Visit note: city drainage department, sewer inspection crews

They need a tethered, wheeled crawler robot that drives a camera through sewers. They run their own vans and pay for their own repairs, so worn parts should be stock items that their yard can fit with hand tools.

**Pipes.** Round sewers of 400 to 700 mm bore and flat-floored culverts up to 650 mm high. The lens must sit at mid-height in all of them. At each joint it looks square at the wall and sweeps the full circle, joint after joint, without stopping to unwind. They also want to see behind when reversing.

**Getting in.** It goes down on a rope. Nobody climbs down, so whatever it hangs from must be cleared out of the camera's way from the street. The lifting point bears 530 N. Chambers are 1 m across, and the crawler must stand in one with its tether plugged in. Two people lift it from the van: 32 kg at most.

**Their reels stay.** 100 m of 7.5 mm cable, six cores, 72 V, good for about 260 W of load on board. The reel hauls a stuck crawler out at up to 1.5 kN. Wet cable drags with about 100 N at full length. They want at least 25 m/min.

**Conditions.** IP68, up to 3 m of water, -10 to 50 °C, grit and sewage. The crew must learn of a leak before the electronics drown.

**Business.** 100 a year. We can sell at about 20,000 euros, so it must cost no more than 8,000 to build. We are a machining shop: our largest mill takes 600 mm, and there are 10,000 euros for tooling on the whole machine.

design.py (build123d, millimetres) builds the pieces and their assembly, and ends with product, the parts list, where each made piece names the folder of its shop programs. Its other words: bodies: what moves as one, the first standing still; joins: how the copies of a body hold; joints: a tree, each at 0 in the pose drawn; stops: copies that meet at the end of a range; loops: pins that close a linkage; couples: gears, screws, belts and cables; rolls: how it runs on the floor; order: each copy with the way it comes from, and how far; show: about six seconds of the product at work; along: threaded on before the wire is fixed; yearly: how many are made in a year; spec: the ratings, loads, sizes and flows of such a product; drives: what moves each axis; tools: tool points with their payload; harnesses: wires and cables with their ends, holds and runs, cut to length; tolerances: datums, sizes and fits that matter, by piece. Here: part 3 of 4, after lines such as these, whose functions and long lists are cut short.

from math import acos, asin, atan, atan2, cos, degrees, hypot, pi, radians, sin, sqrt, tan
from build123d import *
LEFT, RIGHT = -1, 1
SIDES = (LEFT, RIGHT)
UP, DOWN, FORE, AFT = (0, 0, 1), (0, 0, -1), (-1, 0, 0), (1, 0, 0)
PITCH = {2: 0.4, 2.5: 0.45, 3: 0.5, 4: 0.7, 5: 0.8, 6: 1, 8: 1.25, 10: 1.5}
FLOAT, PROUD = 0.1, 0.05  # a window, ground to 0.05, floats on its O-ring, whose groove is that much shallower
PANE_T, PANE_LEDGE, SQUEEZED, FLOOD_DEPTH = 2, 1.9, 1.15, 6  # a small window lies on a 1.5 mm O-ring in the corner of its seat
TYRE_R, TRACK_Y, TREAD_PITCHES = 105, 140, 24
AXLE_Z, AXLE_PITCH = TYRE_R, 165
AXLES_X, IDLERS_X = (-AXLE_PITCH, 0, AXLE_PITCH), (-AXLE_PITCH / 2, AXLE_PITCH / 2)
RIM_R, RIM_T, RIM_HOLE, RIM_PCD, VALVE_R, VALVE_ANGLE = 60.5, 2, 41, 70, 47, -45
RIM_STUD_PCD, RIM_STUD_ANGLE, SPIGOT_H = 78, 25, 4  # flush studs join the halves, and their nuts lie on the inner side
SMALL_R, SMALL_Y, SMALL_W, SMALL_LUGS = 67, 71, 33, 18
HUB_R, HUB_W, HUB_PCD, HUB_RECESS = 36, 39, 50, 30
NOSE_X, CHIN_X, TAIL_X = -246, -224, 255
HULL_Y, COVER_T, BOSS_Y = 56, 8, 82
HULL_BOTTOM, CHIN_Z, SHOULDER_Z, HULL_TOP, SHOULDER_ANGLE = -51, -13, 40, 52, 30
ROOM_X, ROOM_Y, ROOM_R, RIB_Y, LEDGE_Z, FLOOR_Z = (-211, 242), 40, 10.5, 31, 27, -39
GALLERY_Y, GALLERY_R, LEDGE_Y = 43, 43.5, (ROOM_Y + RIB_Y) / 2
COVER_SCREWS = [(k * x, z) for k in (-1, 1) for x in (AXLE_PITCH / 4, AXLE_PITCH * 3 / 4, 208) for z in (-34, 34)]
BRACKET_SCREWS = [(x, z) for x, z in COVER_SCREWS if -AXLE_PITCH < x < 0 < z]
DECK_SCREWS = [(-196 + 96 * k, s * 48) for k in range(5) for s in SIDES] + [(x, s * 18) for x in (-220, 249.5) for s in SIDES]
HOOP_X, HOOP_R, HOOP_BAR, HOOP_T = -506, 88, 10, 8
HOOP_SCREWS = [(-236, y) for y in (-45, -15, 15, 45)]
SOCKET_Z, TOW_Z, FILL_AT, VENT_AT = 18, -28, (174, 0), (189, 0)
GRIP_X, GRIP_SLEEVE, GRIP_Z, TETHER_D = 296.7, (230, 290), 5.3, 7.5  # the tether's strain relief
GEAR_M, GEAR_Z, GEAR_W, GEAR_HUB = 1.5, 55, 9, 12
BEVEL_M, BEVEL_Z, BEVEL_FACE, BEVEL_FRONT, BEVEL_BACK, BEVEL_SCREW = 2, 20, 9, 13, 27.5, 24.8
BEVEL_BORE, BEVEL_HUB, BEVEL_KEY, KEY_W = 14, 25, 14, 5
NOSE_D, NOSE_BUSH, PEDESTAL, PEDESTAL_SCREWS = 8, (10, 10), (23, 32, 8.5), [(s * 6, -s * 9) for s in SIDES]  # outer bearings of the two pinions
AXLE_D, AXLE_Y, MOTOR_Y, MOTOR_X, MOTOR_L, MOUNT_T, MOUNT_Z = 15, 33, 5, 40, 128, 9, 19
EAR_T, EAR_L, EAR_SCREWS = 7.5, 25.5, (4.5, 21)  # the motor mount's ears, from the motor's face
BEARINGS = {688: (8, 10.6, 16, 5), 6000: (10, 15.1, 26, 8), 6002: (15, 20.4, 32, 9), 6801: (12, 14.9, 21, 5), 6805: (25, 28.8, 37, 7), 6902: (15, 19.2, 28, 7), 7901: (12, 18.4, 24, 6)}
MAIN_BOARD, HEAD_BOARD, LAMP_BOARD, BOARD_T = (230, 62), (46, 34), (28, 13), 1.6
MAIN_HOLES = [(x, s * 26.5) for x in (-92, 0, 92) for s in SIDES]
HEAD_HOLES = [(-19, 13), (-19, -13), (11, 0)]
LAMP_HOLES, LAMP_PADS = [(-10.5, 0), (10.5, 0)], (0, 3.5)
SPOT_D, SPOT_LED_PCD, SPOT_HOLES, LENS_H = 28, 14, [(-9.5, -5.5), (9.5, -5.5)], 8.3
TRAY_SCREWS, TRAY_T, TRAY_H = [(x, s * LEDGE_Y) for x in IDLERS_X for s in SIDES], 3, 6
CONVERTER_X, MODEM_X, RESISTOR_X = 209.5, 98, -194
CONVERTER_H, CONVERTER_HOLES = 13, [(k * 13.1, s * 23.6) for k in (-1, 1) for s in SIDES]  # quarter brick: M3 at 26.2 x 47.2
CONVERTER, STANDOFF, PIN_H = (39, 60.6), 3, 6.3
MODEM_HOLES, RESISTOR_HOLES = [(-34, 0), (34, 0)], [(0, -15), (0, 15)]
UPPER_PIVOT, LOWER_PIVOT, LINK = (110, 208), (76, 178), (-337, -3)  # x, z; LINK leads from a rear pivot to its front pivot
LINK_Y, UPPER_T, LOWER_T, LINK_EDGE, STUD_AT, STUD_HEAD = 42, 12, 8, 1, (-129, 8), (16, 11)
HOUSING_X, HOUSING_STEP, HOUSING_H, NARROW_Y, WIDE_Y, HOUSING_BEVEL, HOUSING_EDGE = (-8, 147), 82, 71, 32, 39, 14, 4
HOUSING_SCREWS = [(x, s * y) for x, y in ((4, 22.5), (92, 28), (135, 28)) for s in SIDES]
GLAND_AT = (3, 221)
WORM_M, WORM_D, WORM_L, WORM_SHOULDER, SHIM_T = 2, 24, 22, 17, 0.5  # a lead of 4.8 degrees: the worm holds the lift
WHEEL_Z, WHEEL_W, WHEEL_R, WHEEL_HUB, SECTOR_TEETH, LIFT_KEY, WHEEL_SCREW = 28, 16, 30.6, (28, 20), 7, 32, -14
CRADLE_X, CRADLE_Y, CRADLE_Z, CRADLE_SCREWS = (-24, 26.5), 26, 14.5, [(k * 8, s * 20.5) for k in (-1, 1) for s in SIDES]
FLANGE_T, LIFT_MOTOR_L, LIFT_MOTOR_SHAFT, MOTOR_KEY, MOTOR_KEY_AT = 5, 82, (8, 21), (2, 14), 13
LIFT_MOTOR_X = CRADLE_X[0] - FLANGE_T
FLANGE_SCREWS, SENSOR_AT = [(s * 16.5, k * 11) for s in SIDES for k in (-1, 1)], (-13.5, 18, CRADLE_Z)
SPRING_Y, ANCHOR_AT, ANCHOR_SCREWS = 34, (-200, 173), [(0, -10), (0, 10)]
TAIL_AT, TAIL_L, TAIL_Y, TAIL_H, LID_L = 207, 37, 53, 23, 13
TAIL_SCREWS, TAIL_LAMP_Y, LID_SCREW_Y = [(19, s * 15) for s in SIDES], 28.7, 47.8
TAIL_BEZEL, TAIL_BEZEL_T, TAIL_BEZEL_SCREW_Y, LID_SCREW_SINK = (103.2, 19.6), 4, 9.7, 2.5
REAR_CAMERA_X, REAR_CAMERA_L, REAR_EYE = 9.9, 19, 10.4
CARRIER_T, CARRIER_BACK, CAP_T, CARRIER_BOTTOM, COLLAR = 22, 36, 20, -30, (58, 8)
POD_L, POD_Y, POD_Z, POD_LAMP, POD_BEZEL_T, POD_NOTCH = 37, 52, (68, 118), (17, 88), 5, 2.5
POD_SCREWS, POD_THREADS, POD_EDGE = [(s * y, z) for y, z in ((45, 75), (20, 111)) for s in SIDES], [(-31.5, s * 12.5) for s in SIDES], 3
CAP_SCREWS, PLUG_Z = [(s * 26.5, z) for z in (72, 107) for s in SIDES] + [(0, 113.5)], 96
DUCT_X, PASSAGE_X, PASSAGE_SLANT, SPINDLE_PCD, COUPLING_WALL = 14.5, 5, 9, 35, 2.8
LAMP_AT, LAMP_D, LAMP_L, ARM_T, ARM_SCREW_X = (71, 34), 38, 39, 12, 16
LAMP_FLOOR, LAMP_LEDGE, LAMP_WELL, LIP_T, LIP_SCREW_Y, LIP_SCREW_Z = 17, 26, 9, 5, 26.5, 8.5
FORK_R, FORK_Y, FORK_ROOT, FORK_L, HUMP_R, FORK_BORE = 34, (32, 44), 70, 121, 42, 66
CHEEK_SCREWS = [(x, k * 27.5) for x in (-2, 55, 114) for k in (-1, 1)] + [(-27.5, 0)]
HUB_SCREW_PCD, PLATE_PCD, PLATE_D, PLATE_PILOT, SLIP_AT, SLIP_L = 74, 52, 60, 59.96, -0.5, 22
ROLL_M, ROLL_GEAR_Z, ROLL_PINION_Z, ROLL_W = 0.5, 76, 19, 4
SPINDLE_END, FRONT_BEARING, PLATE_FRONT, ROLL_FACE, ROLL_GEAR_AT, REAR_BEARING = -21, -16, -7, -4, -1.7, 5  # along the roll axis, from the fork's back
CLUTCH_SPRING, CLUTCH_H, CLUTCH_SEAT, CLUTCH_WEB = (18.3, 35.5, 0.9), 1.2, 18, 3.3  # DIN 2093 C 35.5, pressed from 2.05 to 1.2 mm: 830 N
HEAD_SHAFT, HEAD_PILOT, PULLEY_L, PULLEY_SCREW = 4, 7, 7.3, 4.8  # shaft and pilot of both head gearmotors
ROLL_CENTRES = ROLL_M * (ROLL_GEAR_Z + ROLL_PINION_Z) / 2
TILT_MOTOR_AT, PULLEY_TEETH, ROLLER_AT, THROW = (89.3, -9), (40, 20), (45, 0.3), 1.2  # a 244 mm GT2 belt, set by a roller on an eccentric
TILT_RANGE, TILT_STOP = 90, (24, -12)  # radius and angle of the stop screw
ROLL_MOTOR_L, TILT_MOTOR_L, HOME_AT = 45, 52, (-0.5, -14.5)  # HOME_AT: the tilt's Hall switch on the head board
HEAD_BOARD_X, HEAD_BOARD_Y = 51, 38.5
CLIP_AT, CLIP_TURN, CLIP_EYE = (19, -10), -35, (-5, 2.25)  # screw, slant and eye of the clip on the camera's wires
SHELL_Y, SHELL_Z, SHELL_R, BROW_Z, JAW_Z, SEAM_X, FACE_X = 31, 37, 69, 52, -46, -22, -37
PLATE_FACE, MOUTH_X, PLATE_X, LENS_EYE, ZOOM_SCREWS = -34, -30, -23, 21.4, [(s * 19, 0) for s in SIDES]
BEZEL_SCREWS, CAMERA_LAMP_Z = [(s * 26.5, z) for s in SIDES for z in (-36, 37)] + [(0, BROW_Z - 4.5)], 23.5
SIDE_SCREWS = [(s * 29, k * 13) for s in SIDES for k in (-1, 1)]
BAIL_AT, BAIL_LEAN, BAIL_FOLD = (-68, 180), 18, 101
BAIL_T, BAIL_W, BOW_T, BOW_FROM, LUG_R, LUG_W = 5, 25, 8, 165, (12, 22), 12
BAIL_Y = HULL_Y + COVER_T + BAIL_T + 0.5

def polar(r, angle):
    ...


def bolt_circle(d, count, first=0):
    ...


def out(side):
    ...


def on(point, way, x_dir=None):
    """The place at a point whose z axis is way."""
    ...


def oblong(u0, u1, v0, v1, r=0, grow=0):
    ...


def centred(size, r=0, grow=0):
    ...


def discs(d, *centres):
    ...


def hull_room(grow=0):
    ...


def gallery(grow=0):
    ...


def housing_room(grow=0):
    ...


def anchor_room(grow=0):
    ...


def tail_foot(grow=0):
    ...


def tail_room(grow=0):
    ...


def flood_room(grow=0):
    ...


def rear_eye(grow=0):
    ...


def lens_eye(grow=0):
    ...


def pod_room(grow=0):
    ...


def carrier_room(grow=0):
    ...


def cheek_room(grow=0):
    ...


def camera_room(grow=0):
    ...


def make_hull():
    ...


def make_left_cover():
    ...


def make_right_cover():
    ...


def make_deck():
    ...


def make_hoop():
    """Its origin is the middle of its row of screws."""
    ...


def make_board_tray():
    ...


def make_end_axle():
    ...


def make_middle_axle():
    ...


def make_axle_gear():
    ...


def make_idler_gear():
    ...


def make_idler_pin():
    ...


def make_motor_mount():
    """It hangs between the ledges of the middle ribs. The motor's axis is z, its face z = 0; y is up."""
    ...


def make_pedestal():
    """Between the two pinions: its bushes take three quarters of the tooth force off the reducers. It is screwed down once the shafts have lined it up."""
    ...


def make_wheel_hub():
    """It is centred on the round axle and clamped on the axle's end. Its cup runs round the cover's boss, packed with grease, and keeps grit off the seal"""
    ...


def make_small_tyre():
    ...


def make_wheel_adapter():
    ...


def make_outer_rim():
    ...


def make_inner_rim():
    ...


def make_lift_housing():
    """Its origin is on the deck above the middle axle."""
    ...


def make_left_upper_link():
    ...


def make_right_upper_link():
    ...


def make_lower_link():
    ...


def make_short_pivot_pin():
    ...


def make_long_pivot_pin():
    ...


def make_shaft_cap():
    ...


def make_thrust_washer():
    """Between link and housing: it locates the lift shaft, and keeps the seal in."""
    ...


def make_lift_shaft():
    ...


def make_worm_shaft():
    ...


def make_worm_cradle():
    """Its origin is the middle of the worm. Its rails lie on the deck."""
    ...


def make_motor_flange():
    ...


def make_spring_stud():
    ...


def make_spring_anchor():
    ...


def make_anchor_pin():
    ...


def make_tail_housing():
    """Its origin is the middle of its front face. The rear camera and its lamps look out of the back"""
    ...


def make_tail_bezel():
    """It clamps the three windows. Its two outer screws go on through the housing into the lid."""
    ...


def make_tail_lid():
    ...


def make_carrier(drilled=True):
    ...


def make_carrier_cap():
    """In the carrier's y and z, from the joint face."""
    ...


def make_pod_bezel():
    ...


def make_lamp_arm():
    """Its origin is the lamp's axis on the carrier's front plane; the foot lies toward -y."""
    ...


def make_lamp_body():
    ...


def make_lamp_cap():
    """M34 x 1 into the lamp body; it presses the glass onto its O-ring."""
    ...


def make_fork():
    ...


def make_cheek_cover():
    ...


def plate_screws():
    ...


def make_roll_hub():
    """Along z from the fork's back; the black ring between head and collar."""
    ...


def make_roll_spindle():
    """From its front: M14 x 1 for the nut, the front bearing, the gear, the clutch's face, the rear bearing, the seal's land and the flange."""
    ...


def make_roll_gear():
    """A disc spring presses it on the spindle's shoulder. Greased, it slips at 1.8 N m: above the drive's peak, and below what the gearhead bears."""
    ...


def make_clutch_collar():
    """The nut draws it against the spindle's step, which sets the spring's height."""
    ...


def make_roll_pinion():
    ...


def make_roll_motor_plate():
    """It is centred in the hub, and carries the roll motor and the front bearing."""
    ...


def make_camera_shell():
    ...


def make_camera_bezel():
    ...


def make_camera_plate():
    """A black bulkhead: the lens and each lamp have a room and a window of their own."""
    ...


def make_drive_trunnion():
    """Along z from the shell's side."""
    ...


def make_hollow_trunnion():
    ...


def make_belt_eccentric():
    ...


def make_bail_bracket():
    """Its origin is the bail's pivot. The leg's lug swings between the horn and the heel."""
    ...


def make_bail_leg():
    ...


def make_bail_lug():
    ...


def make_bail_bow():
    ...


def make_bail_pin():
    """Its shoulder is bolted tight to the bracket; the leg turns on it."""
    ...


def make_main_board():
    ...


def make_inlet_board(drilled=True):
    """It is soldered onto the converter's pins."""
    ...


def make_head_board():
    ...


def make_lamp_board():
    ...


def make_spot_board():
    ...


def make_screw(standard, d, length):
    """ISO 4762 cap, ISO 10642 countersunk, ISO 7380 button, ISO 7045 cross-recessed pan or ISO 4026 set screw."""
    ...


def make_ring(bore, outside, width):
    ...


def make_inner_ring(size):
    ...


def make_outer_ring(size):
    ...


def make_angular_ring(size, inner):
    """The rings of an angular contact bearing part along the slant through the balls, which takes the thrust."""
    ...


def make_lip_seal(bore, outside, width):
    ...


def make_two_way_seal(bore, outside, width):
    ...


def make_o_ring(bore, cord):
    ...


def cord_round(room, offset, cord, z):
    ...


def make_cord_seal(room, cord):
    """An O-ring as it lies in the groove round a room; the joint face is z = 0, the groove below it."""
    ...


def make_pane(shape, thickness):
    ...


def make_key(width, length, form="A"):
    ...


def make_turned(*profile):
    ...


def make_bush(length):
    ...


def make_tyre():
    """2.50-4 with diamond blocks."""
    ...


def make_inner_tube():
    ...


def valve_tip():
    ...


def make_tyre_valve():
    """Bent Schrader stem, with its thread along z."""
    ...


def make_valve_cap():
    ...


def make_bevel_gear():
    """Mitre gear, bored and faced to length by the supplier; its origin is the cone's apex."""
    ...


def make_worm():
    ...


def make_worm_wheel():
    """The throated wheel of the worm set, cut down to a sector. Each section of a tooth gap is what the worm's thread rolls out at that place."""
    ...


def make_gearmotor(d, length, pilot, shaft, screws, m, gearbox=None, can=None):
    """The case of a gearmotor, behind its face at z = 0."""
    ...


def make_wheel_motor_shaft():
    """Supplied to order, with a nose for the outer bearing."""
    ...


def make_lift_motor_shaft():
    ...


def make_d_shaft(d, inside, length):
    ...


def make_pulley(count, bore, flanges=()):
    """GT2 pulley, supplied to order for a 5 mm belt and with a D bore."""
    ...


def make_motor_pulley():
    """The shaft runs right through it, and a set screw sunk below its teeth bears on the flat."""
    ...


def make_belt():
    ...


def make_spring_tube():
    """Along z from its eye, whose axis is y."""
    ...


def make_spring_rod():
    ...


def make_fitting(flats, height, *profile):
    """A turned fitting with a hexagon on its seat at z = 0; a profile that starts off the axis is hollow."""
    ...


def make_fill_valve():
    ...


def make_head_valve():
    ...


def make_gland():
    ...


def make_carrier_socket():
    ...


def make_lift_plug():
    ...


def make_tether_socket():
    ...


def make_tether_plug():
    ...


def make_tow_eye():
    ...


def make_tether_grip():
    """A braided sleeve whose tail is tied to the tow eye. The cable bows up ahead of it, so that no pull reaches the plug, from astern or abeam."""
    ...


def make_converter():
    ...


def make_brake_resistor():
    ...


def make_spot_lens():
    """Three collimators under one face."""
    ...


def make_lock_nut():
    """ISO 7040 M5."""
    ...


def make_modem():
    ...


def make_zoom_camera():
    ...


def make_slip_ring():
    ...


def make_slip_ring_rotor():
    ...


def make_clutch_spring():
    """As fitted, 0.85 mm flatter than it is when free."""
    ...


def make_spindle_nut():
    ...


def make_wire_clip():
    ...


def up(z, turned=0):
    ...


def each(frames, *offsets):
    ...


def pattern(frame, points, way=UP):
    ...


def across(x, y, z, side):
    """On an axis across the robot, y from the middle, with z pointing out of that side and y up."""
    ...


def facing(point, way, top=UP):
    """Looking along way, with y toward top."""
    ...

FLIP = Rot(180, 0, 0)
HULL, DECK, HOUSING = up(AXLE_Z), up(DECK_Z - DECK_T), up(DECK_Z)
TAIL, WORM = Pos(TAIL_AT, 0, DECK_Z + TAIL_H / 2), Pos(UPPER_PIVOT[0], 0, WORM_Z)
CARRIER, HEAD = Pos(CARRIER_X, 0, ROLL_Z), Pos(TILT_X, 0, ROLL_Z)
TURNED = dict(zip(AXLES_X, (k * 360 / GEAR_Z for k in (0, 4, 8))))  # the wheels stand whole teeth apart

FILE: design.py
AXLES = [across(x, 0, AXLE_Z, s) * up(0, TURNED[x]) for s in SIDES for x in AXLES_X]
MIDDLE_AXLES, END_AXLES = AXLES[1::3], [AXLES[k] for k in (0, 2, 3, 5)]
IDLERS = [across(x, GALLERY_Y, AXLE_Z, s) for s in SIDES for x in IDLERS_X]
MOTORS, MOUNTS = ([facing((s * MOTOR_X, s * MOTOR_Y, AXLE_Z), (k * s, 0, 0)) for s in SIDES] for k in (-1, 1))
PINIONS = [on((0, s * MOTOR_Y, AXLE_Z), (s, 0, 0), out(s)) * up(0, 180 / BEVEL_Z - TURNED[0]) for s in SIDES]
BEVELS = each(MIDDLE_AXLES, up(MOTOR_Y)) + PINIONS
RIMS = each(END_AXLES, up(TRACK_Y))
WORM_AXIS = WORM * on((0, 0, 0), AFT, UP)
WHEEL = across(UPPER_PIVOT[0], 0, UPPER_PIVOT[1], RIGHT)
SHAFT_ENDS = [across(UPPER_PIVOT[0], 0, UPPER_PIVOT[1], s) for s in SIDES]
UPPER_FRONT, LOWER_FRONT = [(x + LINK[0], z + LINK[1]) for x, z in (UPPER_PIVOT, LOWER_PIVOT)]
UPPER_EYES = [across(UPPER_FRONT[0], 0, UPPER_FRONT[1], s) for s in SIDES]
LOWER_EYES = [across(x, 0, z, s) for s in SIDES for x, z in (LOWER_PIVOT, LOWER_FRONT)]
STUD = (UPPER_PIVOT[0] + STUD_AT[0], UPPER_PIVOT[1] + STUD_AT[1])
SPRING_WAY = Vector(STUD[0] - ANCHOR_AT[0], 0, STUD[1] - ANCHOR_AT[1]).normalized()
STUD_ENDS = [across(STUD[0], SPRING_Y - 7.8, STUD[1], s) * FLIP for s in SIDES]
ANCHOR_PINS = [across(ANCHOR_AT[0], SPRING_Y - 4.5, ANCHOR_AT[1], s) for s in SIDES]
ARMS = [CARRIER * Pos(0, s * LAMP_AT[0], LAMP_AT[1]) * Rot(90 - 90 * s, 0, 0) for s in SIDES]
LAMPS = [CARRIER * on((-2, s * LAMP_AT[0], LAMP_AT[1]), FORE, (0, 0, s)) for s in SIDES]
PLUG = CARRIER * on((CARRIER_BACK + CAP_T, 0, PLUG_Z), AFT, out(1))
NECK = HEAD * on((FORK_L, 0, 0), AFT, UP)
ROLL_MOTOR = NECK * Pos(ROLL_CENTRES, 0, ROLL_FACE)
TILT_MOTOR = HEAD * across(TILT_MOTOR_AT[0], 37, TILT_MOTOR_AT[1], LEFT)
CHEEKS = [HEAD * on((0, 0, 0), out(s), AFT) for s in SIDES]
ROLLER = CHEEKS[0] * Pos(*ROLLER_AT, 40)
CLIP = CHEEKS[1] * Pos(CLIP_AT[0], -CLIP_AT[1]) * up(40, CLIP_TURN)
PLATE = HEAD * facing((PLATE_X, 0, 0), FORE)
REAR, FRONT = TAIL * facing((TAIL_L - TAIL_BEZEL_T, 0, 0), AFT), HEAD * facing((PLATE_FACE, 0, 0), FORE)  # the faces that the bezels lie on
FLOODS = [REAR * Pos(s * TAIL_LAMP_Y, 0) for s in SIDES] + [FRONT * up(0, a) * Pos(0, CAMERA_LAMP_Z) for a in (0, 180)]
UNDER_PANE = up(0.75 - PANE_T - SQUEEZED)
LAMP_BOARDS = each(FLOODS, up(-FLOOD_DEPTH)) + [CARRIER * facing((6 - POD_L, s * POD_LAMP[0], POD_LAMP[1]), FORE) for s in SIDES]
SPOTS = each(LAMPS, up(LAMP_FLOOR))
BAIL = across(BAIL_AT[0], 0, BAIL_AT[1], LEFT) * up(0, BAIL_LEAN)
BAIL_PINS = [across(BAIL_AT[0], BAIL_Y + BAIL_T + 0.5, BAIL_AT[1], s) for s in SIDES]
TETHER = HULL * on((TAIL_X, 0, SOCKET_Z), AFT, UP)
GRIP = HULL * Pos(GRIP_X, 0, TOW_Z)
INLET = HULL * Pos(CONVERTER_X, 0, FLOOR_Z + CONVERTER_H + STANDOFF)
BEARING_AT = {
    "Axle bearing": (6002, each(AXLES, up(AXLE_Y), up(HULL_Y + 0.2))),
    "Idler bearing": (6000, each(IDLERS, up(5))),
    "Worm bearing": (7901, each([WORM_AXIS], up(-WORM_SHOULDER) * FLIP, up(WORM_SHOULDER))),
    "Lift bearing": (6902, each(SHAFT_ENDS, up(WIDE_Y - 15))),
    "Roll bearing": (6805, [NECK * up(REAR_BEARING)]),
    "Spindle bearing": (6902, [NECK * up(FRONT_BEARING)]),
    "Tilt bearing": (6801, each(CHEEKS, up(35))),
    "Belt bearing": (688, [ROLLER * up(1.5)]),
}
AT = {
    "Hull": [HULL],
    "Left cover": [HULL * Pos(0, -HULL_Y)],
    "Right cover": [HULL * Pos(0, HULL_Y)],
    "Cover seal": [across(0, HULL_Y, AXLE_Z, s) * FLIP for s in SIDES],
    "Cover screw": [HULL * across(x, HULL_Y + COVER_T, z, s) for s in SIDES for x, z in COVER_SCREWS if (x, z) not in BRACKET_SCREWS],
    "Deck": [DECK],
    "Deck seal": [DECK * FLIP],
    "Deck screw": pattern(HOUSING, DECK_SCREWS),
    "Fill valve": [HOUSING * Pos(FILL_AT)],
    "Vent screw": [HOUSING * Pos(VENT_AT)],
    "Hoop": [HULL * Pos(HOOP_SCREWS[0][0], 0, CHIN_Z - HOOP_T)],
    "Hoop screw": pattern(HULL * up(CHIN_Z - HOOP_T), HOOP_SCREWS, DOWN),
    "Tether socket": [TETHER],
    "Tether plug": [TETHER * up(7)],
    "Tow eye": [HULL * on((TAIL_X, 0, TOW_Z), AFT, out(1))],
    "Tether grip": [GRIP],
    "Converter": [HULL * Pos(CONVERTER_X, 0, FLOOR_Z)],
    "Modem": [HULL * Pos(MODEM_X, 0, FLOOR_Z)],
    "Inlet board": [INLET],
    "Converter screw": pattern(INLET * up(BOARD_T), CONVERTER_HOLES),
    "Brake resistor": [HULL * Pos(RESISTOR_X, 0, FLOOR_Z)],
    "Module screw": pattern(HULL * Pos(MODEM_X, 0, FLOOR_Z + 4), MODEM_HOLES) + pattern(HULL * Pos(RESISTOR_X, 0, FLOOR_Z + 4), RESISTOR_HOLES),
    "Desiccant": [HULL * Pos(-118, 0, HULL_BOTTOM + 3.5)],
    "Board tray": [HULL * up(LEDGE_Z)],
    "Tray screw": pattern(HULL * up(LEDGE_Z + TRAY_T), TRAY_SCREWS),
    "Main board": [HULL * up(LEDGE_Z + TRAY_H)],
    "Main board screw": pattern(HULL * up(LEDGE_Z + TRAY_H + BOARD_T), MAIN_HOLES),

    "End axle": each(END_AXLES, up(AXLE_Y)),
    "Middle axle": each(MIDDLE_AXLES, up(AXLE_Y)),
    "Axle key": each(AXLES, Pos(AXLE_D / 2, 0, AXLE_Y + 17)),
    "Axle gear": each(AXLES, up(GALLERY_Y + 3)),
    "Axle seal": each(AXLES, up(BOSS_Y - 7) * FLIP, up(BOSS_Y - 7)),  # back to back: one keeps the gas in, one the water out
    "Idler pin": IDLERS,
    "Idler gear": each(IDLERS, up(4)),
    "Wheel motor": MOTORS,
    "Wheel motor shaft": each(PINIONS, up(MOTOR_X) * FLIP),
    "Motor mount": MOUNTS,
    "Wheel motor screw": [place for m in MOUNTS for place in pattern(m * up(4 - MOUNT_T), bolt_circle(35, 4, 45), DOWN)],
    "Mount screw": [m * on((k * LEDGE_Y - MOTOR_Y, MOUNT_Z + EAR_T, -z), out(1)) for m in MOUNTS for k in SIDES for z in EAR_SCREWS],
    "Bevel gear": BEVELS,
    "Bevel key": each(BEVELS, Pos(BEVEL_BORE / 2, 0, BEVEL_BACK - BEVEL_KEY / 2)),
    "Bevel set screw": each(BEVELS, on((BEVEL_BORE / 2 + 5, 0, BEVEL_SCREW), AFT)),
    "Bevel shim": each(MIDDLE_AXLES, up(AXLE_Y - SHIM_T)),
    "Pedestal": [HULL],
    "Nose bush": each(PINIONS, up(PEDESTAL[0] / 2 - NOSE_BUSH[1])),
    "Pedestal screw": pattern(HULL * up(PEDESTAL[2]), PEDESTAL_SCREWS),

    "Wheel hub": each(AXLES, up(SMALL_Y)),
    "Small tyre": each(AXLES, up(SMALL_Y)),
    "Hub washer": each(AXLES, up(SMALL_Y + HUB_W - 3)),
    "Hub screw": each(AXLES, up(SMALL_Y + HUB_W - 1)),
    "Wheel adapter": each(END_AXLES, up(SMALL_Y + HUB_W)),
    "Adapter screw": each(END_AXLES, *pattern(up(SMALL_Y + HUB_W + 8), bolt_circle(HUB_PCD, 5))),
    "Inner rim": each(RIMS, up(0, 2 * VALVE_ANGLE) * FLIP),
    "Outer rim": RIMS,
    "Rim stud": each(RIMS, *pattern(up(RIM_T), bolt_circle(RIM_STUD_PCD, 4, RIM_STUD_ANGLE), DOWN)),
    "Rim nut": each(RIMS, *pattern(up(-RIM_T), bolt_circle(RIM_STUD_PCD, 4, RIM_STUD_ANGLE), DOWN)),
    "Tyre": RIMS,
    "Inner tube": RIMS,
    "Tyre valve": each(RIMS, up(0, VALVE_ANGLE) * valve_tip()),
    "Valve cap": each(RIMS, up(0, VALVE_ANGLE) * valve_tip()),
    "Rim washer": each(RIMS, *pattern(up(RIM_T), bolt_circle(RIM_PCD, 4))),
    "Rim screw": each(RIMS, *pattern(up(RIM_T + 1.6), bolt_circle(RIM_PCD, 4))),

    "Lift housing": [HOUSING],
    "Housing seal": [HOUSING],
    "Housing screw": pattern(DECK, HOUSING_SCREWS + [(UPPER_PIVOT[0] + x, y) for x, y in CRADLE_SCREWS], DOWN),
    "Gland": [on((GLAND_AT[0], 0, GLAND_AT[1]), FORE, out(1))],
    "Worm cradle": [WORM],
    "Worm": [WORM_AXIS],
    "Worm shaft": [WORM_AXIS],
    "Worm key": [WORM_AXIS * Pos(6, 0, 3)],
    "Worm shim": [WORM_AXIS * up(WORM_SHOULDER - SHIM_T)],
    "Motor flange": [WORM * Pos(LIFT_MOTOR_X, 0)],
    "Lift motor": [WORM_AXIS * up(LIFT_MOTOR_X)],
    "Lift motor shaft": [WORM_AXIS * up(LIFT_MOTOR_X)],
    "Lift motor key": [WORM_AXIS * Pos(LIFT_MOTOR_SHAFT[0] / 2, 0, LIFT_MOTOR_X + MOTOR_KEY_AT)],
    "Lift motor screw": pattern(WORM, [(LIFT_MOTOR_X + 2, s * 13, 0) for s in SIDES], AFT),
    "Flange screw": pattern(WORM, [(LIFT_MOTOR_X, y, z) for y, z in FLANGE_SCREWS], FORE),
    "Lift set screw": [WHEEL * on((0, -12.5, WHEEL_SCREW), out(-1))],
    "Angle sensor": [WORM * Pos(SENSOR_AT)],
    "Sensor screw": [WORM * Pos(SENSOR_AT) * up(7)],
    "Ring magnet": [WHEEL * up(WHEEL_HUB[1] - 5)],
    "Worm wheel": [WHEEL],
    "Lift shaft": [WHEEL],
    "Lift key": [WHEEL * Pos(8.5, 0)],
    "Lift seal": each(SHAFT_ENDS, up(WIDE_Y - 8)),
    "Thrust washer": each(SHAFT_ENDS, up(WIDE_Y - 0.8)),
    "Left upper link": [Pos(UPPER_PIVOT[0], -LINK_Y, UPPER_PIVOT[1])],
    "Right upper link": [Pos(UPPER_PIVOT[0], LINK_Y, UPPER_PIVOT[1])],
    "Clamp screw": [Pos(UPPER_PIVOT[0] + 14.5, s * (LINK_Y + UPPER_T / 2), UPPER_PIVOT[1] + 8) for s in SIDES],
    "Shaft cap": each(SHAFT_ENDS, up(LINK_Y + UPPER_T)),
    "Cap screw": each(SHAFT_ENDS, up(LINK_Y + UPPER_T + 1.5)),
    "Lower link": [Pos(LOWER_PIVOT[0], s * (LINK_Y + LOWER_T / 2), LOWER_PIVOT[1]) for s in SIDES],
    "Short bush": each(LOWER_EYES, up(LINK_Y)),
    "Short pivot pin": each(LOWER_EYES, up(LINK_Y + LOWER_T + 0.2)),
    "Short pivot screw": each(LOWER_EYES, up(LINK_Y + LOWER_T + 1.7)),
    "Long bush": each(UPPER_EYES, up(NARROW_Y + 1)),
    "Long pivot pin": each(UPPER_EYES, up(LINK_Y + UPPER_T + 0.2)),
    "Long pivot screw": each(UPPER_EYES, up(LINK_Y + UPPER_T + 1.7)),
    "Rest pad": pattern(HOUSING * up(4), [(-211, s * (LINK_Y + LOWER_T / 2)) for s in SIDES]),
    "Spring anchor": [HOUSING * Pos(ANCHOR_AT[0], 0)],
    "Anchor seal": [HOUSING * Pos(ANCHOR_AT[0], 0)],
    "Anchor screw": pattern(DECK * Pos(ANCHOR_AT[0], 0), ANCHOR_SCREWS, DOWN),
    "Anchor pin": ANCHOR_PINS,
    "Anchor pin screw": each(ANCHOR_PINS, up(11.4)),
    "Spring stud": [across(STUD[0], LINK_Y + UPPER_T, STUD[1], s) * FLIP for s in SIDES],
    "Stud screw": STUD_ENDS,
    "Gas spring tube": [facing((STUD[0], s * SPRING_Y, STUD[1]), -SPRING_WAY, out(1)) for s in SIDES],
    "Gas spring rod": [facing((ANCHOR_AT[0], s * SPRING_Y, ANCHOR_AT[1]), SPRING_WAY, out(1)) for s in SIDES],

    "Tail housing": [TAIL],
    "Tail seal": [HOUSING * Pos(TAIL_AT, 0)],
    "Tail lid": [TAIL],
    "Tail lid seal": [TAIL * facing((0, 0, 0), AFT)],
    "Tail screw": pattern(DECK * Pos(TAIL_AT, 0), TAIL_SCREWS, DOWN),
    "Tail bezel": [REAR],
    "Tail bezel screw": pattern(REAR * up(TAIL_BEZEL_T), [(s * TAIL_BEZEL_SCREW_Y, 0) for s in SIDES]),
    "Lid screw": pattern(REAR * up(TAIL_BEZEL_T - LID_SCREW_SINK), [(s * LID_SCREW_Y, 0) for s in SIDES]),
    "Rear camera": [TAIL * on((REAR_CAMERA_X, 0, 0), AFT)],
    "Rear window": [REAR * up(-PANE_T)],
    "Rear window seal": [REAR * UNDER_PANE],
    "Flood window": each(FLOODS, up(-PANE_T)),
    "Flood seal": each(FLOODS, UNDER_PANE),
    "Lamp board": LAMP_BOARDS,
    "Lamp board screw": each(LAMP_BOARDS, *pattern(up(BOARD_T), LAMP_HOLES)),

    "Carrier": [CARRIER],
    "Carrier cap": [CARRIER * Pos(CARRIER_BACK, 0)],
    "Carrier seal": [CARRIER * facing((CARRIER_BACK, 0, 0), FORE)],
    "Carrier screw": pattern(CARRIER, [(CARRIER_BACK + 6, y, z) for y, z in CAP_SCREWS], AFT),
    "Carrier socket": [PLUG],
    "Lift plug": [PLUG * up(28)],
    "Head fill valve": [CARRIER * on((DUCT_X, 0, CARRIER_BOTTOM), DOWN, out(1))],
    "Pod bezel": [CARRIER * Pos(-POD_L, 0)],
    "Pod seal": [CARRIER * facing((-POD_L - PROUD, 0, 0), FORE)],
    "Pod window": [CARRIER * facing((-POD_L - FLOAT, 0, 0), FORE)],
    "Pod screw": pattern(CARRIER, [(-POD_L - POD_NOTCH, y, z) for y, z in POD_SCREWS], FORE),
    "Lamp arm": ARMS,
    "Arm seal": [CARRIER * across(PASSAGE_X, NARROW_Y + 0.25, LAMP_AT[1], s) for s in SIDES],
    "Arm screw": [CARRIER * across(ARM_SCREW_X, NARROW_Y + 5, LAMP_AT[1], s) for s in SIDES],
    "Lip screw": pattern(CARRIER, [(-LIP_T, s * LIP_SCREW_Y, LAMP_AT[1] + k * LIP_SCREW_Z) for s in SIDES for k in (-1, 1)], FORE),
    "Lamp body": LAMPS,
    "Lamp seal": each(LAMPS, up(-0.35)),
    "Lamp screw": each(LAMPS, *pattern(up(-ARM_T), [(-14, 0), (14, 0)], DOWN)),
    "Spot board": SPOTS,
    "Spot board screw": each(SPOTS, *pattern(up(BOARD_T), SPOT_HOLES)),
    "Spot lens": each(SPOTS, up(BOARD_T)),
    "Lamp window seal": each(LAMPS, up(LAMP_LEDGE + SQUEEZED / 2)),
    "Lamp window": each(LAMPS, up(LAMP_LEDGE + SQUEEZED)),
    "Lamp cap": each(LAMPS, up(LAMP_L)),

    "Roll spindle": [NECK],
    "Spindle seal": [NECK * up(21.65)],
    "Spindle screw": pattern(CARRIER, [(CARRIER_T, *c) for c in bolt_circle(SPINDLE_PCD, 4, 45)], AFT),
    "Roll hub": [NECK],
    "Roll seal": [NECK * up(12)],
    "Roll gas seal": [NECK * up(4.1)],
    "Roll hub seal": [NECK * up(-1.85)],
    "Roll hub screw": pattern(NECK * up(6.5), bolt_circle(HUB_SCREW_PCD, 4, 45)),
    "Roll gear": [NECK * up(ROLL_GEAR_AT)],
    "Clutch spring": [NECK * up(ROLL_GEAR_AT - CLUTCH_H)],
    "Clutch collar": [NECK * up(ROLL_GEAR_AT - CLUTCH_H)],
    "Roll shim": [NECK * up(FRONT_BEARING + BEARINGS[6902][3])],
    "Spindle nut": [NECK * up(FRONT_BEARING) * FLIP],
    "Slip ring": [NECK * up(SLIP_AT)],
    "Slip ring rotor": [NECK * up(SLIP_AT)],
    "Roll motor plate": [NECK],
    "Roll plate screw": pattern(NECK * up(PLATE_FRONT), plate_screws(), DOWN),
    "Roll motor": [ROLL_MOTOR * up(0, 90)],
    "Roll motor shaft": [ROLL_MOTOR],
    "Tilt motor": [TILT_MOTOR],
    "Tilt motor shaft": [TILT_MOTOR],
    "Head motor screw": each([ROLL_MOTOR * up(2, 90), TILT_MOTOR * up(3)], Pos(-6, 0), Pos(6, 0)),
    "Roll pinion": [ROLL_MOTOR * up(ROLL_GEAR_AT - ROLL_FACE)],
    "Fork": [HEAD],
    "Cheek cover": each(CHEEKS, up(FORK_Y[1])),
    "Cheek seal": each(CHEEKS, up(FORK_Y[1])),
    "Cheek screw": each(CHEEKS, *pattern(up(FORK_Y[1] + 1.5), CHEEK_SCREWS)),
    "Head board": [CHEEKS[1] * Pos(HEAD_BOARD_X, 0, HEAD_BOARD_Y)],
    "Head board screw": pattern(CHEEKS[1] * Pos(HEAD_BOARD_X, 0, HEAD_BOARD_Y + BOARD_T), HEAD_HOLES),
    "Tilt seal": each(CHEEKS, up(33.8)),
    "Trunnion seal": each(CHEEKS, up(SHELL_Y - 1.8)),
    "Tilt stop seal": [CHEEKS[0] * Pos(*polar(*TILT_STOP), 39.6)],
    "Tilt stop screw": [CHEEKS[0] * Pos(*polar(*TILT_STOP), 40)],
    "Drive trunnion": [CHEEKS[0] * up(SHELL_Y)],
    "Trunnion screw": [CHEEKS[0] * up(SHELL_Y + 7.5)],
    "Hollow trunnion": [CHEEKS[1] * up(SHELL_Y)],
    "Grommet": [CHEEKS[1] * up(SHELL_Y - 12)],
    "Wire clip": [CLIP],
    "Clip screw": [CLIP * up(0.8)],
    "Tilt pulley": [CHEEKS[0] * up(40)],
    "Motor pulley": [TILT_MOTOR * up(3.2)],
    "Pulley set screw": [TILT_MOTOR * on((HEAD_SHAFT / 2 + 2.5, 0, 3.2 + PULLEY_SCREW), AFT)],
    "Tilt belt": [CHEEKS[0] * up(41.5)],
    "Belt eccentric": [ROLLER],
    "Eccentric screw": [ROLLER * Pos(THROW, 0, 6.5)],
    "Camera shell": [HEAD],
    "Camera bezel": [HEAD],
    "Home magnet": [CHEEKS[1] * Pos(HEAD_BOARD_X + HOME_AT[0], HOME_AT[1], SHELL_Y - 3.5)],
    "Head desiccant": [HEAD * Pos(29, 0, -31)],
    "Camera seal": [HEAD * facing((MOUTH_X, 0, 0), FORE)],
    "Camera window": [FRONT * up(-PANE_T)],
    "Camera window seal": [FRONT * UNDER_PANE],
    "Bezel screw": pattern(HEAD, [(SEAM_X - 4, y, z) for y, z in BEZEL_SCREWS], FORE),
    "Bezel side screw": pattern(HEAD, [(SEAM_X - 4, y, z) for y, z in SIDE_SCREWS], FORE),
    "Camera plate": [HEAD],
    "Zoom camera": [PLATE],
    "Camera screw": pattern(PLATE * up(-4), ZOOM_SCREWS, DOWN),

    "Bail bracket": [across(BAIL_AT[0], -s * (BAIL_Y - 0.5 - BAIL_T / 2), BAIL_AT[1], LEFT) for s in SIDES],
    "Bracket screw": [HULL * across(x, BAIL_Y - 0.5, z, s) for s in SIDES for x, z in BRACKET_SCREWS],
    "Bail leg": [BAIL * up(-s * (BAIL_Y + BAIL_T / 2)) for s in SIDES],
    "Bail bow": [BAIL * Pos(0, BOW_FROM) * Rot(0, 90, 0)],
    "Bail lug": [BAIL * up(-s * (BAIL_Y - BAIL_T / 2)) for s in SIDES],
    "Bail pin": BAIL_PINS,
    "Bail screw": each(BAIL_PINS, up(1.5)),
    "Bail nut": each(BAIL_PINS, up(-2 * BAIL_T - 1) * FLIP),
    **{f"{name} {ring}": places for name, (_, places) in BEARING_AT.items() for ring in ("inner", "outer")},
}

SCREWS = {name: size for size, names in {  # A2, all set with medium thread lock
    (4762, 2, 5): "Lamp board, Spot board, Head board, Clip", (4762, 2, 8): "Camera, Bezel side",
    (4762, 3, 8): "Main board, Lift motor, Cheek", (4762, 3, 10): "Flange", (4762, 3, 12): "Sensor, Tail, Bezel", (4762, 3, 25): "Converter", (4762, 3, 40): "Lid",
    (4762, 4, 10): "Module, Tray", (4762, 4, 14): "Wheel motor, Mount, Arm", (4762, 4, 16): "Housing, Anchor, Carrier, Clamp", (4762, 4, 20): "Trunnion",
    (4762, 5, 16): "Hoop, Adapter", (4762, 5, 55): "Pedestal", (4762, 6, 12): "Cap", (4762, 6, 14): "Rim", (4762, 6, 22): "Short pivot, Bail", (4762, 6, 35): "Long pivot", (4762, 8, 20): "Hub",
    (10642, 2, 6): "Head motor", (10642, 2, 10): "Eccentric", (10642, 2.5, 10): "Tail bezel", (10642, 3, 10): "Roll plate", (10642, 3, 12): "Roll hub", (10642, 3, 20): "Lamp",
    (10642, 4, 12): "Deck", (10642, 4, 16): "Cover", (10642, 4, 20): "Bracket, Spindle, Anchor pin",
    (7380, 3, 10): "Pod", (7380, 4, 12): "Tilt stop", (7380, 4, 16): "Lip", (7045, 5, 8): "Stud", (4026, 3, 3): "Bevel set, Pulley set", (4026, 4, 4): "Lift set",
}.items() for name in (f"{word} screw" for word in names.split(", "))}


def copies(name, shape):
    return [place * shape for place in AT[name]]


def screws(name):
    return copies(name, make_screw(*SCREWS[name]))


if __name__ == "__main__":
    assembly = Compound(children=[
        *copies("Hull", make_hull()),  # Hull
        *copies("Left cover", make_left_cover()),  # Left cover
        *copies("Right cover", make_right_cover()),  # Right cover
        *copies("Cover seal", make_cord_seal(gallery, 2)),  # Cover seal
        *screws("Cover screw"),  # Cover screw
        *copies("Deck", make_deck()),  # Deck
        *copies("Deck seal", make_cord_seal(hull_room, 2)),  # Deck seal
        *screws("Deck screw"),  # Deck screw
        *copies("Fill valve", make_fill_valve()),  # Fill valve
        *copies("Vent screw", make_screw(10642, 4, 8)),  # Vent screw
        *copies("Hoop", make_hoop()),  # Hoop
        *screws("Hoop screw"),  # Hoop screw
        *copies("Tether socket", make_tether_socket()),  # Tether socket
        *copies("Tether plug", make_tether_plug()),  # Tether plug
        *copies("Tow eye", make_tow_eye()),  # Tow eye
        *copies("Tether grip", make_tether_grip()),  # Tether grip
        *copies("Converter", make_converter()),  # Converter
        *copies("Inlet board", make_inlet_board()),  # Inlet board
        *screws("Converter screw"),  # Converter screw
        *copies("Modem", make_modem()),  # Modem
        *copies("Brake resistor", make_brake_resistor()),  # Brake resistor
        *screws("Module screw"),  # Module screw
        *copies("Desiccant", make_pane(centred((60, 40), 6), 8)),  # Desiccant
        *copies("Board tray", make_board_tray()),  # Board tray
        *screws("Tray screw"),  # Tray screw
        *copies("Main board", make_main_board()),  # Main board
        *screws("Main board screw"),  # Main board screw
        *copies("End axle", make_end_axle()),  # End axle
        *copies("Middle axle", make_middle_axle()),  # Middle axle
        *copies("Axle key", make_key(KEY_W, GEAR_HUB, "B")),  # Axle key
        *copies("Axle gear", make_axle_gear()),  # Axle gear
        *copies("Axle seal", make_lip_seal(15, 26, 7)),  # Axle seal
        *copies("Idler pin", make_idler_pin()),  # Idler pin
        *copies("Idler gear", make_idler_gear()),  # Idler gear
        *copies("Wheel motor", make_gearmotor(42, MOTOR_L, 25, 17, bolt_circle(35, 4, 45), 4)),  # Wheel motor
        *copies("Wheel motor shaft", make_wheel_motor_shaft()),  # Wheel motor shaft
        *copies("Motor mount", make_motor_mount()),  # Motor mount
        *screws("Wheel motor screw"),  # Wheel motor screw
        *screws("Mount screw"),  # Mount screw
        *copies("Bevel gear", make_bevel_gear()),  # Bevel gear
        *copies("Bevel key", make_key(KEY_W, BEVEL_KEY, "B")),  # Bevel key
        *screws("Bevel set screw"),  # Bevel set screw
        *copies("Bevel shim", make_ring(15.05, 20, SHIM_T)),  # Bevel shim
        *copies("Pedestal", make_pedestal()),  # Pedestal
        *copies("Nose bush", make_ring(NOSE_D, *NOSE_BUSH)),  # Nose bush
        *screws("Pedestal screw"),  # Pedestal screw
        *copies("Wheel hub", make_wheel_hub()),  # Wheel hub
        *copies("Small tyre", make_small_tyre()),  # Small tyre
        *copies("Hub washer", make_ring(8.4, 24, 2)),  # Hub washer
        *screws("Hub screw"),  # Hub screw
        *copies("Wheel adapter", make_wheel_adapter()),  # Wheel adapter
        *screws("Adapter screw"),  # Adapter screw
        *copies("Inner rim", make_inner_rim()),  # Inner rim
        *copies("Outer rim", make_outer_rim()),  # Outer rim
        *copies("Rim stud", make_turned((0, 0), (2.5, 0), (2.5, 11.4), (1.9, 12), (0, 12))),  # Rim stud
        *copies("Rim nut", make_lock_nut()),  # Rim nut
        *copies("Tyre", make_tyre()),  # Tyre
        *copies("Inner tube", make_inner_tube()),  # Inner tube
        *copies("Tyre valve", make_tyre_valve()),  # Tyre valve
        *copies("Valve cap", make_valve_cap()),  # Valve cap
        *copies("Rim washer", make_ring(6.4, 12, 1.6)),  # Rim washer
        *screws("Rim screw"),  # Rim screw
        *copies("Lift housing", make_lift_housing()),  # Lift housing
        *copies("Housing seal", make_cord_seal(housing_room, 2)),  # Housing seal
        *screws("Housing screw"),  # Housing screw
        *copies("Gland", make_gland()),  # Gland
        *copies("Worm cradle", make_worm_cradle()),  # Worm cradle
        *copies("Worm", make_worm()),  # Worm
        *copies("Worm shaft", make_worm_shaft()),  # Worm shaft
        *copies("Worm key", make_key(4, 16)),  # Worm key
        *copies("Worm shim", make_ring(12.05, 18, SHIM_T)),  # Worm shim
        *copies("Motor flange", make_motor_flange()),  # Motor flange
        *copies("Lift motor", make_gearmotor(32, LIFT_MOTOR_L, 17, LIFT_MOTOR_SHAFT[0], bolt_circle(26, 2, 90), 3, 40, 26)),  # Lift motor
        *copies("Lift motor shaft", make_lift_motor_shaft()),  # Lift motor shaft
        *copies("Lift motor key", make_key(*MOTOR_KEY)),  # Lift motor key
        *screws("Lift motor screw"),  # Lift motor screw
        *screws("Flange screw"),  # Flange screw
        *screws("Lift set screw"),  # Lift set screw
        *copies("Angle sensor", make_pane(oblong(-4, 9, -3.5, 3.5, 2) - discs(3.2), 7)),  # Angle sensor
        *screws("Sensor screw"),  # Sensor screw
        *copies("Ring magnet", make_ring(WHEEL_HUB[0] + 0.1, 34, 5)),  # Ring magnet
        *copies("Worm wheel", make_worm_wheel()),  # Worm wheel
        *copies("Lift shaft", make_lift_shaft()),  # Lift shaft
        *copies("Lift key", make_key(KEY_W, LIFT_KEY)),  # Lift key
        *copies("Lift seal", make_two_way_seal(15, 28, 7)),  # Lift seal
        *copies("Thrust washer", make_thrust_washer()),  # Thrust washer
        *copies("Left upper link", make_left_upper_link()),  # Left upper link
        *copies("Right upper link", make_right_upper_link()),  # Right upper link
        *screws("Clamp screw"),  # Clamp screw
        *copies("Shaft cap", make_shaft_cap()),  # Shaft cap
        *screws("Cap screw"),  # Cap screw
        *copies("Lower link", make_lower_link()),  # Lower link
        *copies("Short bush", make_bush(8)),  # Short bush
        *copies("Short pivot pin", make_short_pivot_pin()),  # Short pivot pin
        *screws("Short pivot screw"),  # Short pivot screw
        *copies("Long bush", make_bush(16)),  # Long bush
        *copies("Long pivot pin", make_long_pivot_pin()),  # Long pivot pin
        *screws("Long pivot screw"),  # Long pivot screw
        *copies("Rest pad", make_turned((0, -4), (5, -4), (4.2, 0), (0, 0))),  # Rest pad
        *copies("Spring anchor", make_spring_anchor()),  # Spring anchor
        *copies("Anchor seal", make_cord_seal(anchor_room, 1.5)),  # Anchor seal
        *screws("Anchor screw"),  # Anchor screw
        *copies("Anchor pin", make_anchor_pin()),  # Anchor pin
        *screws("Anchor pin screw"),  # Anchor pin screw
        *copies("Spring stud", make_spring_stud()),  # Spring stud
        *screws("Stud screw"),  # Stud screw
        *copies("Gas spring tube", make_spring_tube()),  # Gas spring tube
        *copies("Gas spring rod", make_spring_rod()),  # Gas spring rod
        *copies("Tail housing", make_tail_housing()),  # Tail housing
        *copies("Tail seal", make_cord_seal(tail_foot, 1.5)),  # Tail seal
        *copies("Tail lid", make_tail_lid()),  # Tail lid
        *copies("Tail lid seal", make_cord_seal(tail_room, 1.5)),  # Tail lid seal
        *screws("Tail screw"),  # Tail screw
        *copies("Tail bezel", make_tail_bezel()),  # Tail bezel
        *screws("Tail bezel screw"),  # Tail bezel screw
        *screws("Lid screw"),  # Lid screw
        *copies("Rear camera", make_turned((0, 0), (6, 0), (6, REAR_CAMERA_L), (4, REAR_CAMERA_L), (4, REAR_CAMERA_L + 1.5), (0, REAR_CAMERA_L + 1.5))),  # Rear camera
        *copies("Rear window", make_pane(rear_eye(PANE_LEDGE - 0.1), PANE_T)),  # Rear window
        *copies("Rear window seal", make_o_ring(11, 1.5)),  # Rear window seal
        *copies("Flood window", make_pane(flood_room(PANE_LEDGE - 0.1), PANE_T)),  # Flood window
        *copies("Flood seal", cord_round(flood_room, PANE_LEDGE - 0.8, 1.5, 0)),  # Flood seal
        *copies("Lamp board", make_lamp_board()),  # Lamp board
        *screws("Lamp board screw"),  # Lamp board screw
        *copies("Carrier", make_carrier()),  # Carrier
        *copies("Carrier cap", make_carrier_cap()),  # Carrier cap
        *copies("Carrier seal", make_cord_seal(carrier_room, 1.5)),  # Carrier seal
        *screws("Carrier screw"),  # Carrier screw
        *copies("Carrier socket", make_carrier_socket()),  # Carrier socket
        *copies("Lift plug", make_lift_plug()),  # Lift plug
        *copies("Head fill valve", make_head_valve()),  # Head fill valve
        *copies("Pod bezel", make_pod_bezel()),  # Pod bezel
        *copies("Pod seal", make_cord_seal(pod_room, 1.5)),  # Pod seal
        *copies("Pod window", make_pane(pod_room(4.5), 3)),  # Pod window
        *screws("Pod screw"),  # Pod screw
        *copies("Lamp arm", make_lamp_arm()),  # Lamp arm
        *copies("Arm seal", make_o_ring(5, 1)),  # Arm seal
        *screws("Arm screw"),  # Arm screw
        *screws("Lip screw"),  # Lip screw
        *copies("Lamp body", make_lamp_body()),  # Lamp body
        *copies("Lamp seal", make_o_ring(18, 1.5)),  # Lamp seal
        *screws("Lamp screw"),  # Lamp screw
        *copies("Spot board", make_spot_board()),  # Spot board
        *screws("Spot board screw"),  # Spot board screw
        *copies("Spot lens", make_spot_lens()),  # Spot lens
        *copies("Lamp window seal", make_o_ring(30, 1.5)),  # Lamp window seal
        *copies("Lamp window", make_pane(discs(32.6), 4)),  # Lamp window
        *copies("Lamp cap", make_lamp_cap()),  # Lamp cap
        *copies("Roll spindle", make_roll_spindle()),  # Roll spindle
        *copies("Spindle seal", make_o_ring(20, 1.5)),  # Spindle seal
        *screws("Spindle screw"),  # Spindle screw
        *copies("Roll hub", make_roll_hub()),  # Roll hub
        *copies("Roll seal", make_lip_seal(28, 37, 4)),  # Roll seal
        *copies("Roll gas seal", make_o_ring(25, 1.5)),  # Roll gas seal
        *copies("Roll hub seal", make_o_ring(63.5, 1.5)),  # Roll hub seal
        *screws("Roll hub screw"),  # Roll hub screw
        *copies("Roll gear", make_roll_gear()),  # Roll gear
        *copies("Clutch spring", make_clutch_spring()),  # Clutch spring
        *copies("Clutch collar", make_clutch_collar()),  # Clutch collar
        *copies("Roll shim", make_ring(15.05, 19, SHIM_T)),  # Roll shim
        *copies("Spindle nut", make_spindle_nut()),  # Spindle nut
        *copies("Slip ring", make_slip_ring()),  # Slip ring
        *copies("Slip ring rotor", make_slip_ring_rotor()),  # Slip ring rotor
        *copies("Roll motor plate", make_roll_motor_plate()),  # Roll motor plate
        *screws("Roll plate screw"),  # Roll plate screw
        *copies("Roll motor", make_gearmotor(16, ROLL_MOTOR_L, HEAD_PILOT, HEAD_SHAFT, bolt_circle(12, 2), 2, 26.5, 15.5)),  # Roll motor
        *copies("Roll motor shaft", make_d_shaft(HEAD_SHAFT, 8, ROLL_GEAR_AT + ROLL_W - ROLL_FACE)),  # Roll motor shaft
        *copies("Tilt motor", make_gearmotor(16, TILT_MOTOR_L, HEAD_PILOT, HEAD_SHAFT, bolt_circle(12, 2), 2, 30, 15.5)),  # Tilt motor
        *copies("Tilt motor shaft", make_d_shaft(HEAD_SHAFT, 8, 3.2 + PULLEY_L)),  # Tilt motor shaft
        *screws("Head motor screw"),  # Head motor screw
        *copies("Roll pinion", make_roll_pinion()),  # Roll pinion
        *copies("Fork", make_fork()),  # Fork
        *copies("Cheek cover", make_cheek_cover()),  # Cheek cover
        *copies("Cheek seal", make_cord_seal(cheek_room, 1.5)),  # Cheek seal
        *screws("Cheek screw"),  # Cheek screw
        *copies("Head board", make_head_board()),  # Head board
        *screws("Head board screw"),  # Head board screw
        *copies("Tilt seal", make_o_ring(12, 1.5)),  # Tilt seal
        *copies("Trunnion seal", make_o_ring(9, 1)),  # Trunnion seal
        *copies("Tilt stop seal", make_o_ring(4, 1)),  # Tilt stop seal
        *screws("Tilt stop screw"),  # Tilt stop screw
        *copies("Drive trunnion", make_drive_trunnion()),  # Drive trunnion
        *screws("Trunnion screw"),  # Trunnion screw
        *copies("Hollow trunnion", make_hollow_trunnion()),  # Hollow trunnion
        *copies("Grommet", make_ring(2.7, 6.2, 4)),  # Grommet
        *copies("Wire clip", make_wire_clip()),  # Wire clip
        *screws("Clip screw"),  # Clip screw
        *copies("Tilt pulley", make_pulley(PULLEY_TEETH[0], 12)),  # Tilt pulley
        *copies("Motor pulley", make_motor_pulley()),  # Motor pulley
        *screws("Pulley set screw"),  # Pulley set screw
        *copies("Tilt belt", make_belt()),  # Tilt belt
        *copies("Belt eccentric", make_belt_eccentric()),  # Belt eccentric
        *screws("Eccentric screw"),  # Eccentric screw
        *copies("Camera shell", make_camera_shell()),  # Camera shell
        *copies("Camera bezel", make_camera_bezel()),  # Camera bezel
        *copies("Home magnet", make_pane(discs(6), 3)),  # Home magnet
        *copies("Head desiccant", make_pane(centred((32, 26), 4), 6)),  # Head desiccant
        *copies("Camera seal", make_cord_seal(camera_room, 1.5)),  # Camera seal
        *copies("Camera window", make_pane(lens_eye(PANE_LEDGE - 0.1), PANE_T)),  # Camera window
        *copies("Camera window seal", make_o_ring(22, 1.5)),  # Camera window seal
        *screws("Bezel screw"),  # Bezel screw
        *screws("Bezel side screw"),  # Bezel side screw
        *copies("Camera plate", make_camera_plate()),  # Camera plate
        *copies("Zoom camera", make_zoom_camera()),  # Zoom camera
        *screws("Camera screw"),  # Camera screw
        *copies("Bail bracket", make_bail_bracket()),  # Bail bracket
        *screws("Bracket screw"),  # Bracket screw
        *copies("Bail leg", make_bail_leg()),  # Bail leg
        *copies("Bail bow", make_bail_bow()),  # Bail bow
        *copies("Bail lug", make_bail_lug()),  # Bail lug
        *screws("Bail screw"),  # Bail screw
        *copies("Bail nut", make_fitting(10, 6, (3, 0), (7.1, 0), (7.1, 1.1), (4.7, 2.2), (4.7, 8.2), (4, 9.1), (3, 9.1))),  # Bail nut
        *copies("Bail pin", make_bail_pin()),  # Bail pin
        *copies("Axle bearing inner", make_inner_ring(6002)),  # Axle bearing inner
        *copies("Axle bearing outer", make_outer_ring(6002)),  # Axle bearing outer
        *copies("Idler bearing inner", make_inner_ring(6000)),  # Idler bearing inner
        *copies("Idler bearing outer", make_outer_ring(6000)),  # Idler bearing outer
        *copies("Worm bearing inner", make_angular_ring(7901, True)),  # Worm bearing inner
        *copies("Worm bearing outer", make_angular_ring(7901, False)),  # Worm bearing outer
        *copies("Lift bearing inner", make_inner_ring(6902)),  # Lift bearing inner
        *copies("Lift bearing outer", make_outer_ring(6902)),  # Lift bearing outer
        *copies("Roll bearing inner", make_inner_ring(6805)),  # Roll bearing inner
        *copies("Roll bearing outer", make_outer_ring(6805)),  # Roll bearing outer
        *copies("Spindle bearing inner", make_inner_ring(6902)),  # Spindle bearing inner
        *copies("Spindle bearing outer", make_outer_ring(6902)),  # Spindle bearing outer
        *copies("Tilt bearing inner", make_inner_ring(6801)),  # Tilt bearing inner
        *copies("Tilt bearing outer", make_outer_ring(6801)),  # Tilt bearing outer
        *copies("Belt bearing inner", make_inner_ring(688)),  # Belt bearing inner
        *copies("Belt bearing outer", make_outer_ring(688)),  # Belt bearing outer
    ])


# ---------------------------------------------------------------- the product
def n(names, *numbers):
    """The copies of these pieces: all, or those with these numbers."""
    return [f"{name}-{k}" for name in names.split(", ") for k in numbers or range(1, len(AT[name]) + 1)]


def share(names, k, of):
    """The copies of these pieces at the k-th of so many like stations."""
    return [copy for name in names.split(", ") for copy in n(name)[k * len(AT[name]) // of:(k + 1) * len(AT[name]) // of]]


def spot(frame, *point):
    return [round(v, 3) for v in (frame * Pos(*point)).position]


def aim(frame, *way):
    return [round(v, 5) for v in (frame * Pos(*way or UP)).position - frame.position]


SILVER = "#d3d5d4 anodised aluminium"
MADE = {
    ("aluminium 6061-T6", SILVER): "Hull, Left cover, Right cover, Deck, Motor mount, Pedestal, Wheel adapter, Lift housing, Worm cradle, Motor flange, Left upper link, Right upper link, Lower link, "
                                   "Spring anchor, Tail housing, Tail lid, Carrier, Carrier cap, Pod bezel, Lamp arm, Lamp body, Lamp cap, Roll motor plate, Fork, Cheek cover, Camera shell, "
                                   "Camera bezel, Tail bezel",
    ("aluminium 6061-T6", "black anodised aluminium"): "Roll hub, Camera plate",
    ("aluminium 6061-T6", "nickel"): "Wheel hub",
    ("aluminium 5052-H32", "#e8661c paint"): "Inner rim, Outer rim",
    ("stainless steel 304", "stainless steel"): "Hoop, Bail bracket, Bail leg, Bail lug, Bail bow",
    ("stainless steel 303", "stainless steel"): "Idler pin, Roll pinion, Clutch collar, Belt eccentric",
    ("stainless steel 316", "chrome"): "End axle, Middle axle",
    ("stainless steel 316", "stainless steel"): "Lift shaft, Shaft cap, Short pivot pin, Long pivot pin, Bail pin, Anchor pin, Spring stud, Roll spindle, "
                                                "Drive trunnion, Hollow trunnion",  # sewage wets these
    ("alloy steel 42CrMo4", "blackened steel"): "Axle gear, Idler gear, Worm shaft",
    ("brass C360", "brass"): "Roll gear",
    ("rubber NR", "black rubber"): "Small tyre",
    ("PA6", "white plastic"): "Board tray",
    ("acetal (POM)", "light grey plastic"): "Thrust washer",
    ("FR4", "green plastic"): "Main board, Inlet board, Head board",
    ("FR4", "white plastic"): "Lamp board, Spot board",
}
STEEL, BRASS, NITRILE, GLASS, BLACK = ("stainless steel 304", "stainless steel"), ("brass", "brass"), ("rubber NBR", "black rubber"), ("glass", "clear"), ("PA6", "black plastic")
KEY_STEEL, BRONZE, FLEECE = ("steel C45", "steel"), ("phosphor bronze", "bronze"), ("felt", "white plastic")


def unit(name, grams, look=STEEL, *threads):
    return {"bought": name, "grams": grams, "material": look[0], "finish": look[1], **({"threads": list(threads)} if threads else {})}


def thread(male, d, pitch, z0, z1, at=(0, 0)):
    return {"male": male, "d": d, "pitch": pitch, "from": [*at, z0], "to": [*at, z1]}


def face_threads(m, points):
    return [thread(False, m, PITCH[m], 0, -2.5 * m, at) for at in points]


WHEEL_MOTOR = "geared DC motor 42 mm 24 V 80 W 100:1, 7.9 N m at 63 rpm, with encoder and suppressor"
LIFT_MOTOR = "geared DC motor 32 mm 24 V 12 W 196:1, 2.5 N m at 19 rpm, keyed 8 mm shaft, with suppressor"
ROLL_GEARMOTOR = "geared coreless DC motor 16 x 45 mm 12 V 2 W 256:1, 0.25 N m at 30 rpm, steel planets for 0.5 N m, ball bearings, 4 mm shaft, with encoder and suppressor"
TILT_GEARMOTOR = "geared DC motor 16 mm 12 V 2 W 256:1, 0.25 N m at 30 rpm, steel planets for 0.5 N m, ball bearings for 80 N, 4 mm shaft, with encoder and suppressor"
WORM_BEARING = "angular contact ball bearing 7901, 12 x 24 x 6"
GAS_SPRING, SLIP_RING = "stainless gas spring 15/6, 90 mm stroke, 60 N", "capsule slip ring 12.4 mm without flange, 8 ways 2 A, two of them a video pair, and a JST SH socket"
PIECES = {
    **{name: {"folder": name.lower().replace(" ", "_"), "material": material, "finish": finish} for (material, finish), names in MADE.items() for name in names.split(", ")},
    **{name: {"bought": f"ISO{standard} M{d}x{length}", "finish": "stainless steel"} for name, (standard, d, length) in SCREWS.items()},
    **{f"{name} {ring}": {"bought": f"BEARING {size}"} for name, (size, _) in BEARING_AT.items() if name != "Worm bearing" for ring in ("inner", "outer")},
    **{f"Worm bearing {ring}": unit(WORM_BEARING, 5.5, ("bearing steel 100Cr6", "steel")) for ring in ("inner", "outer")},
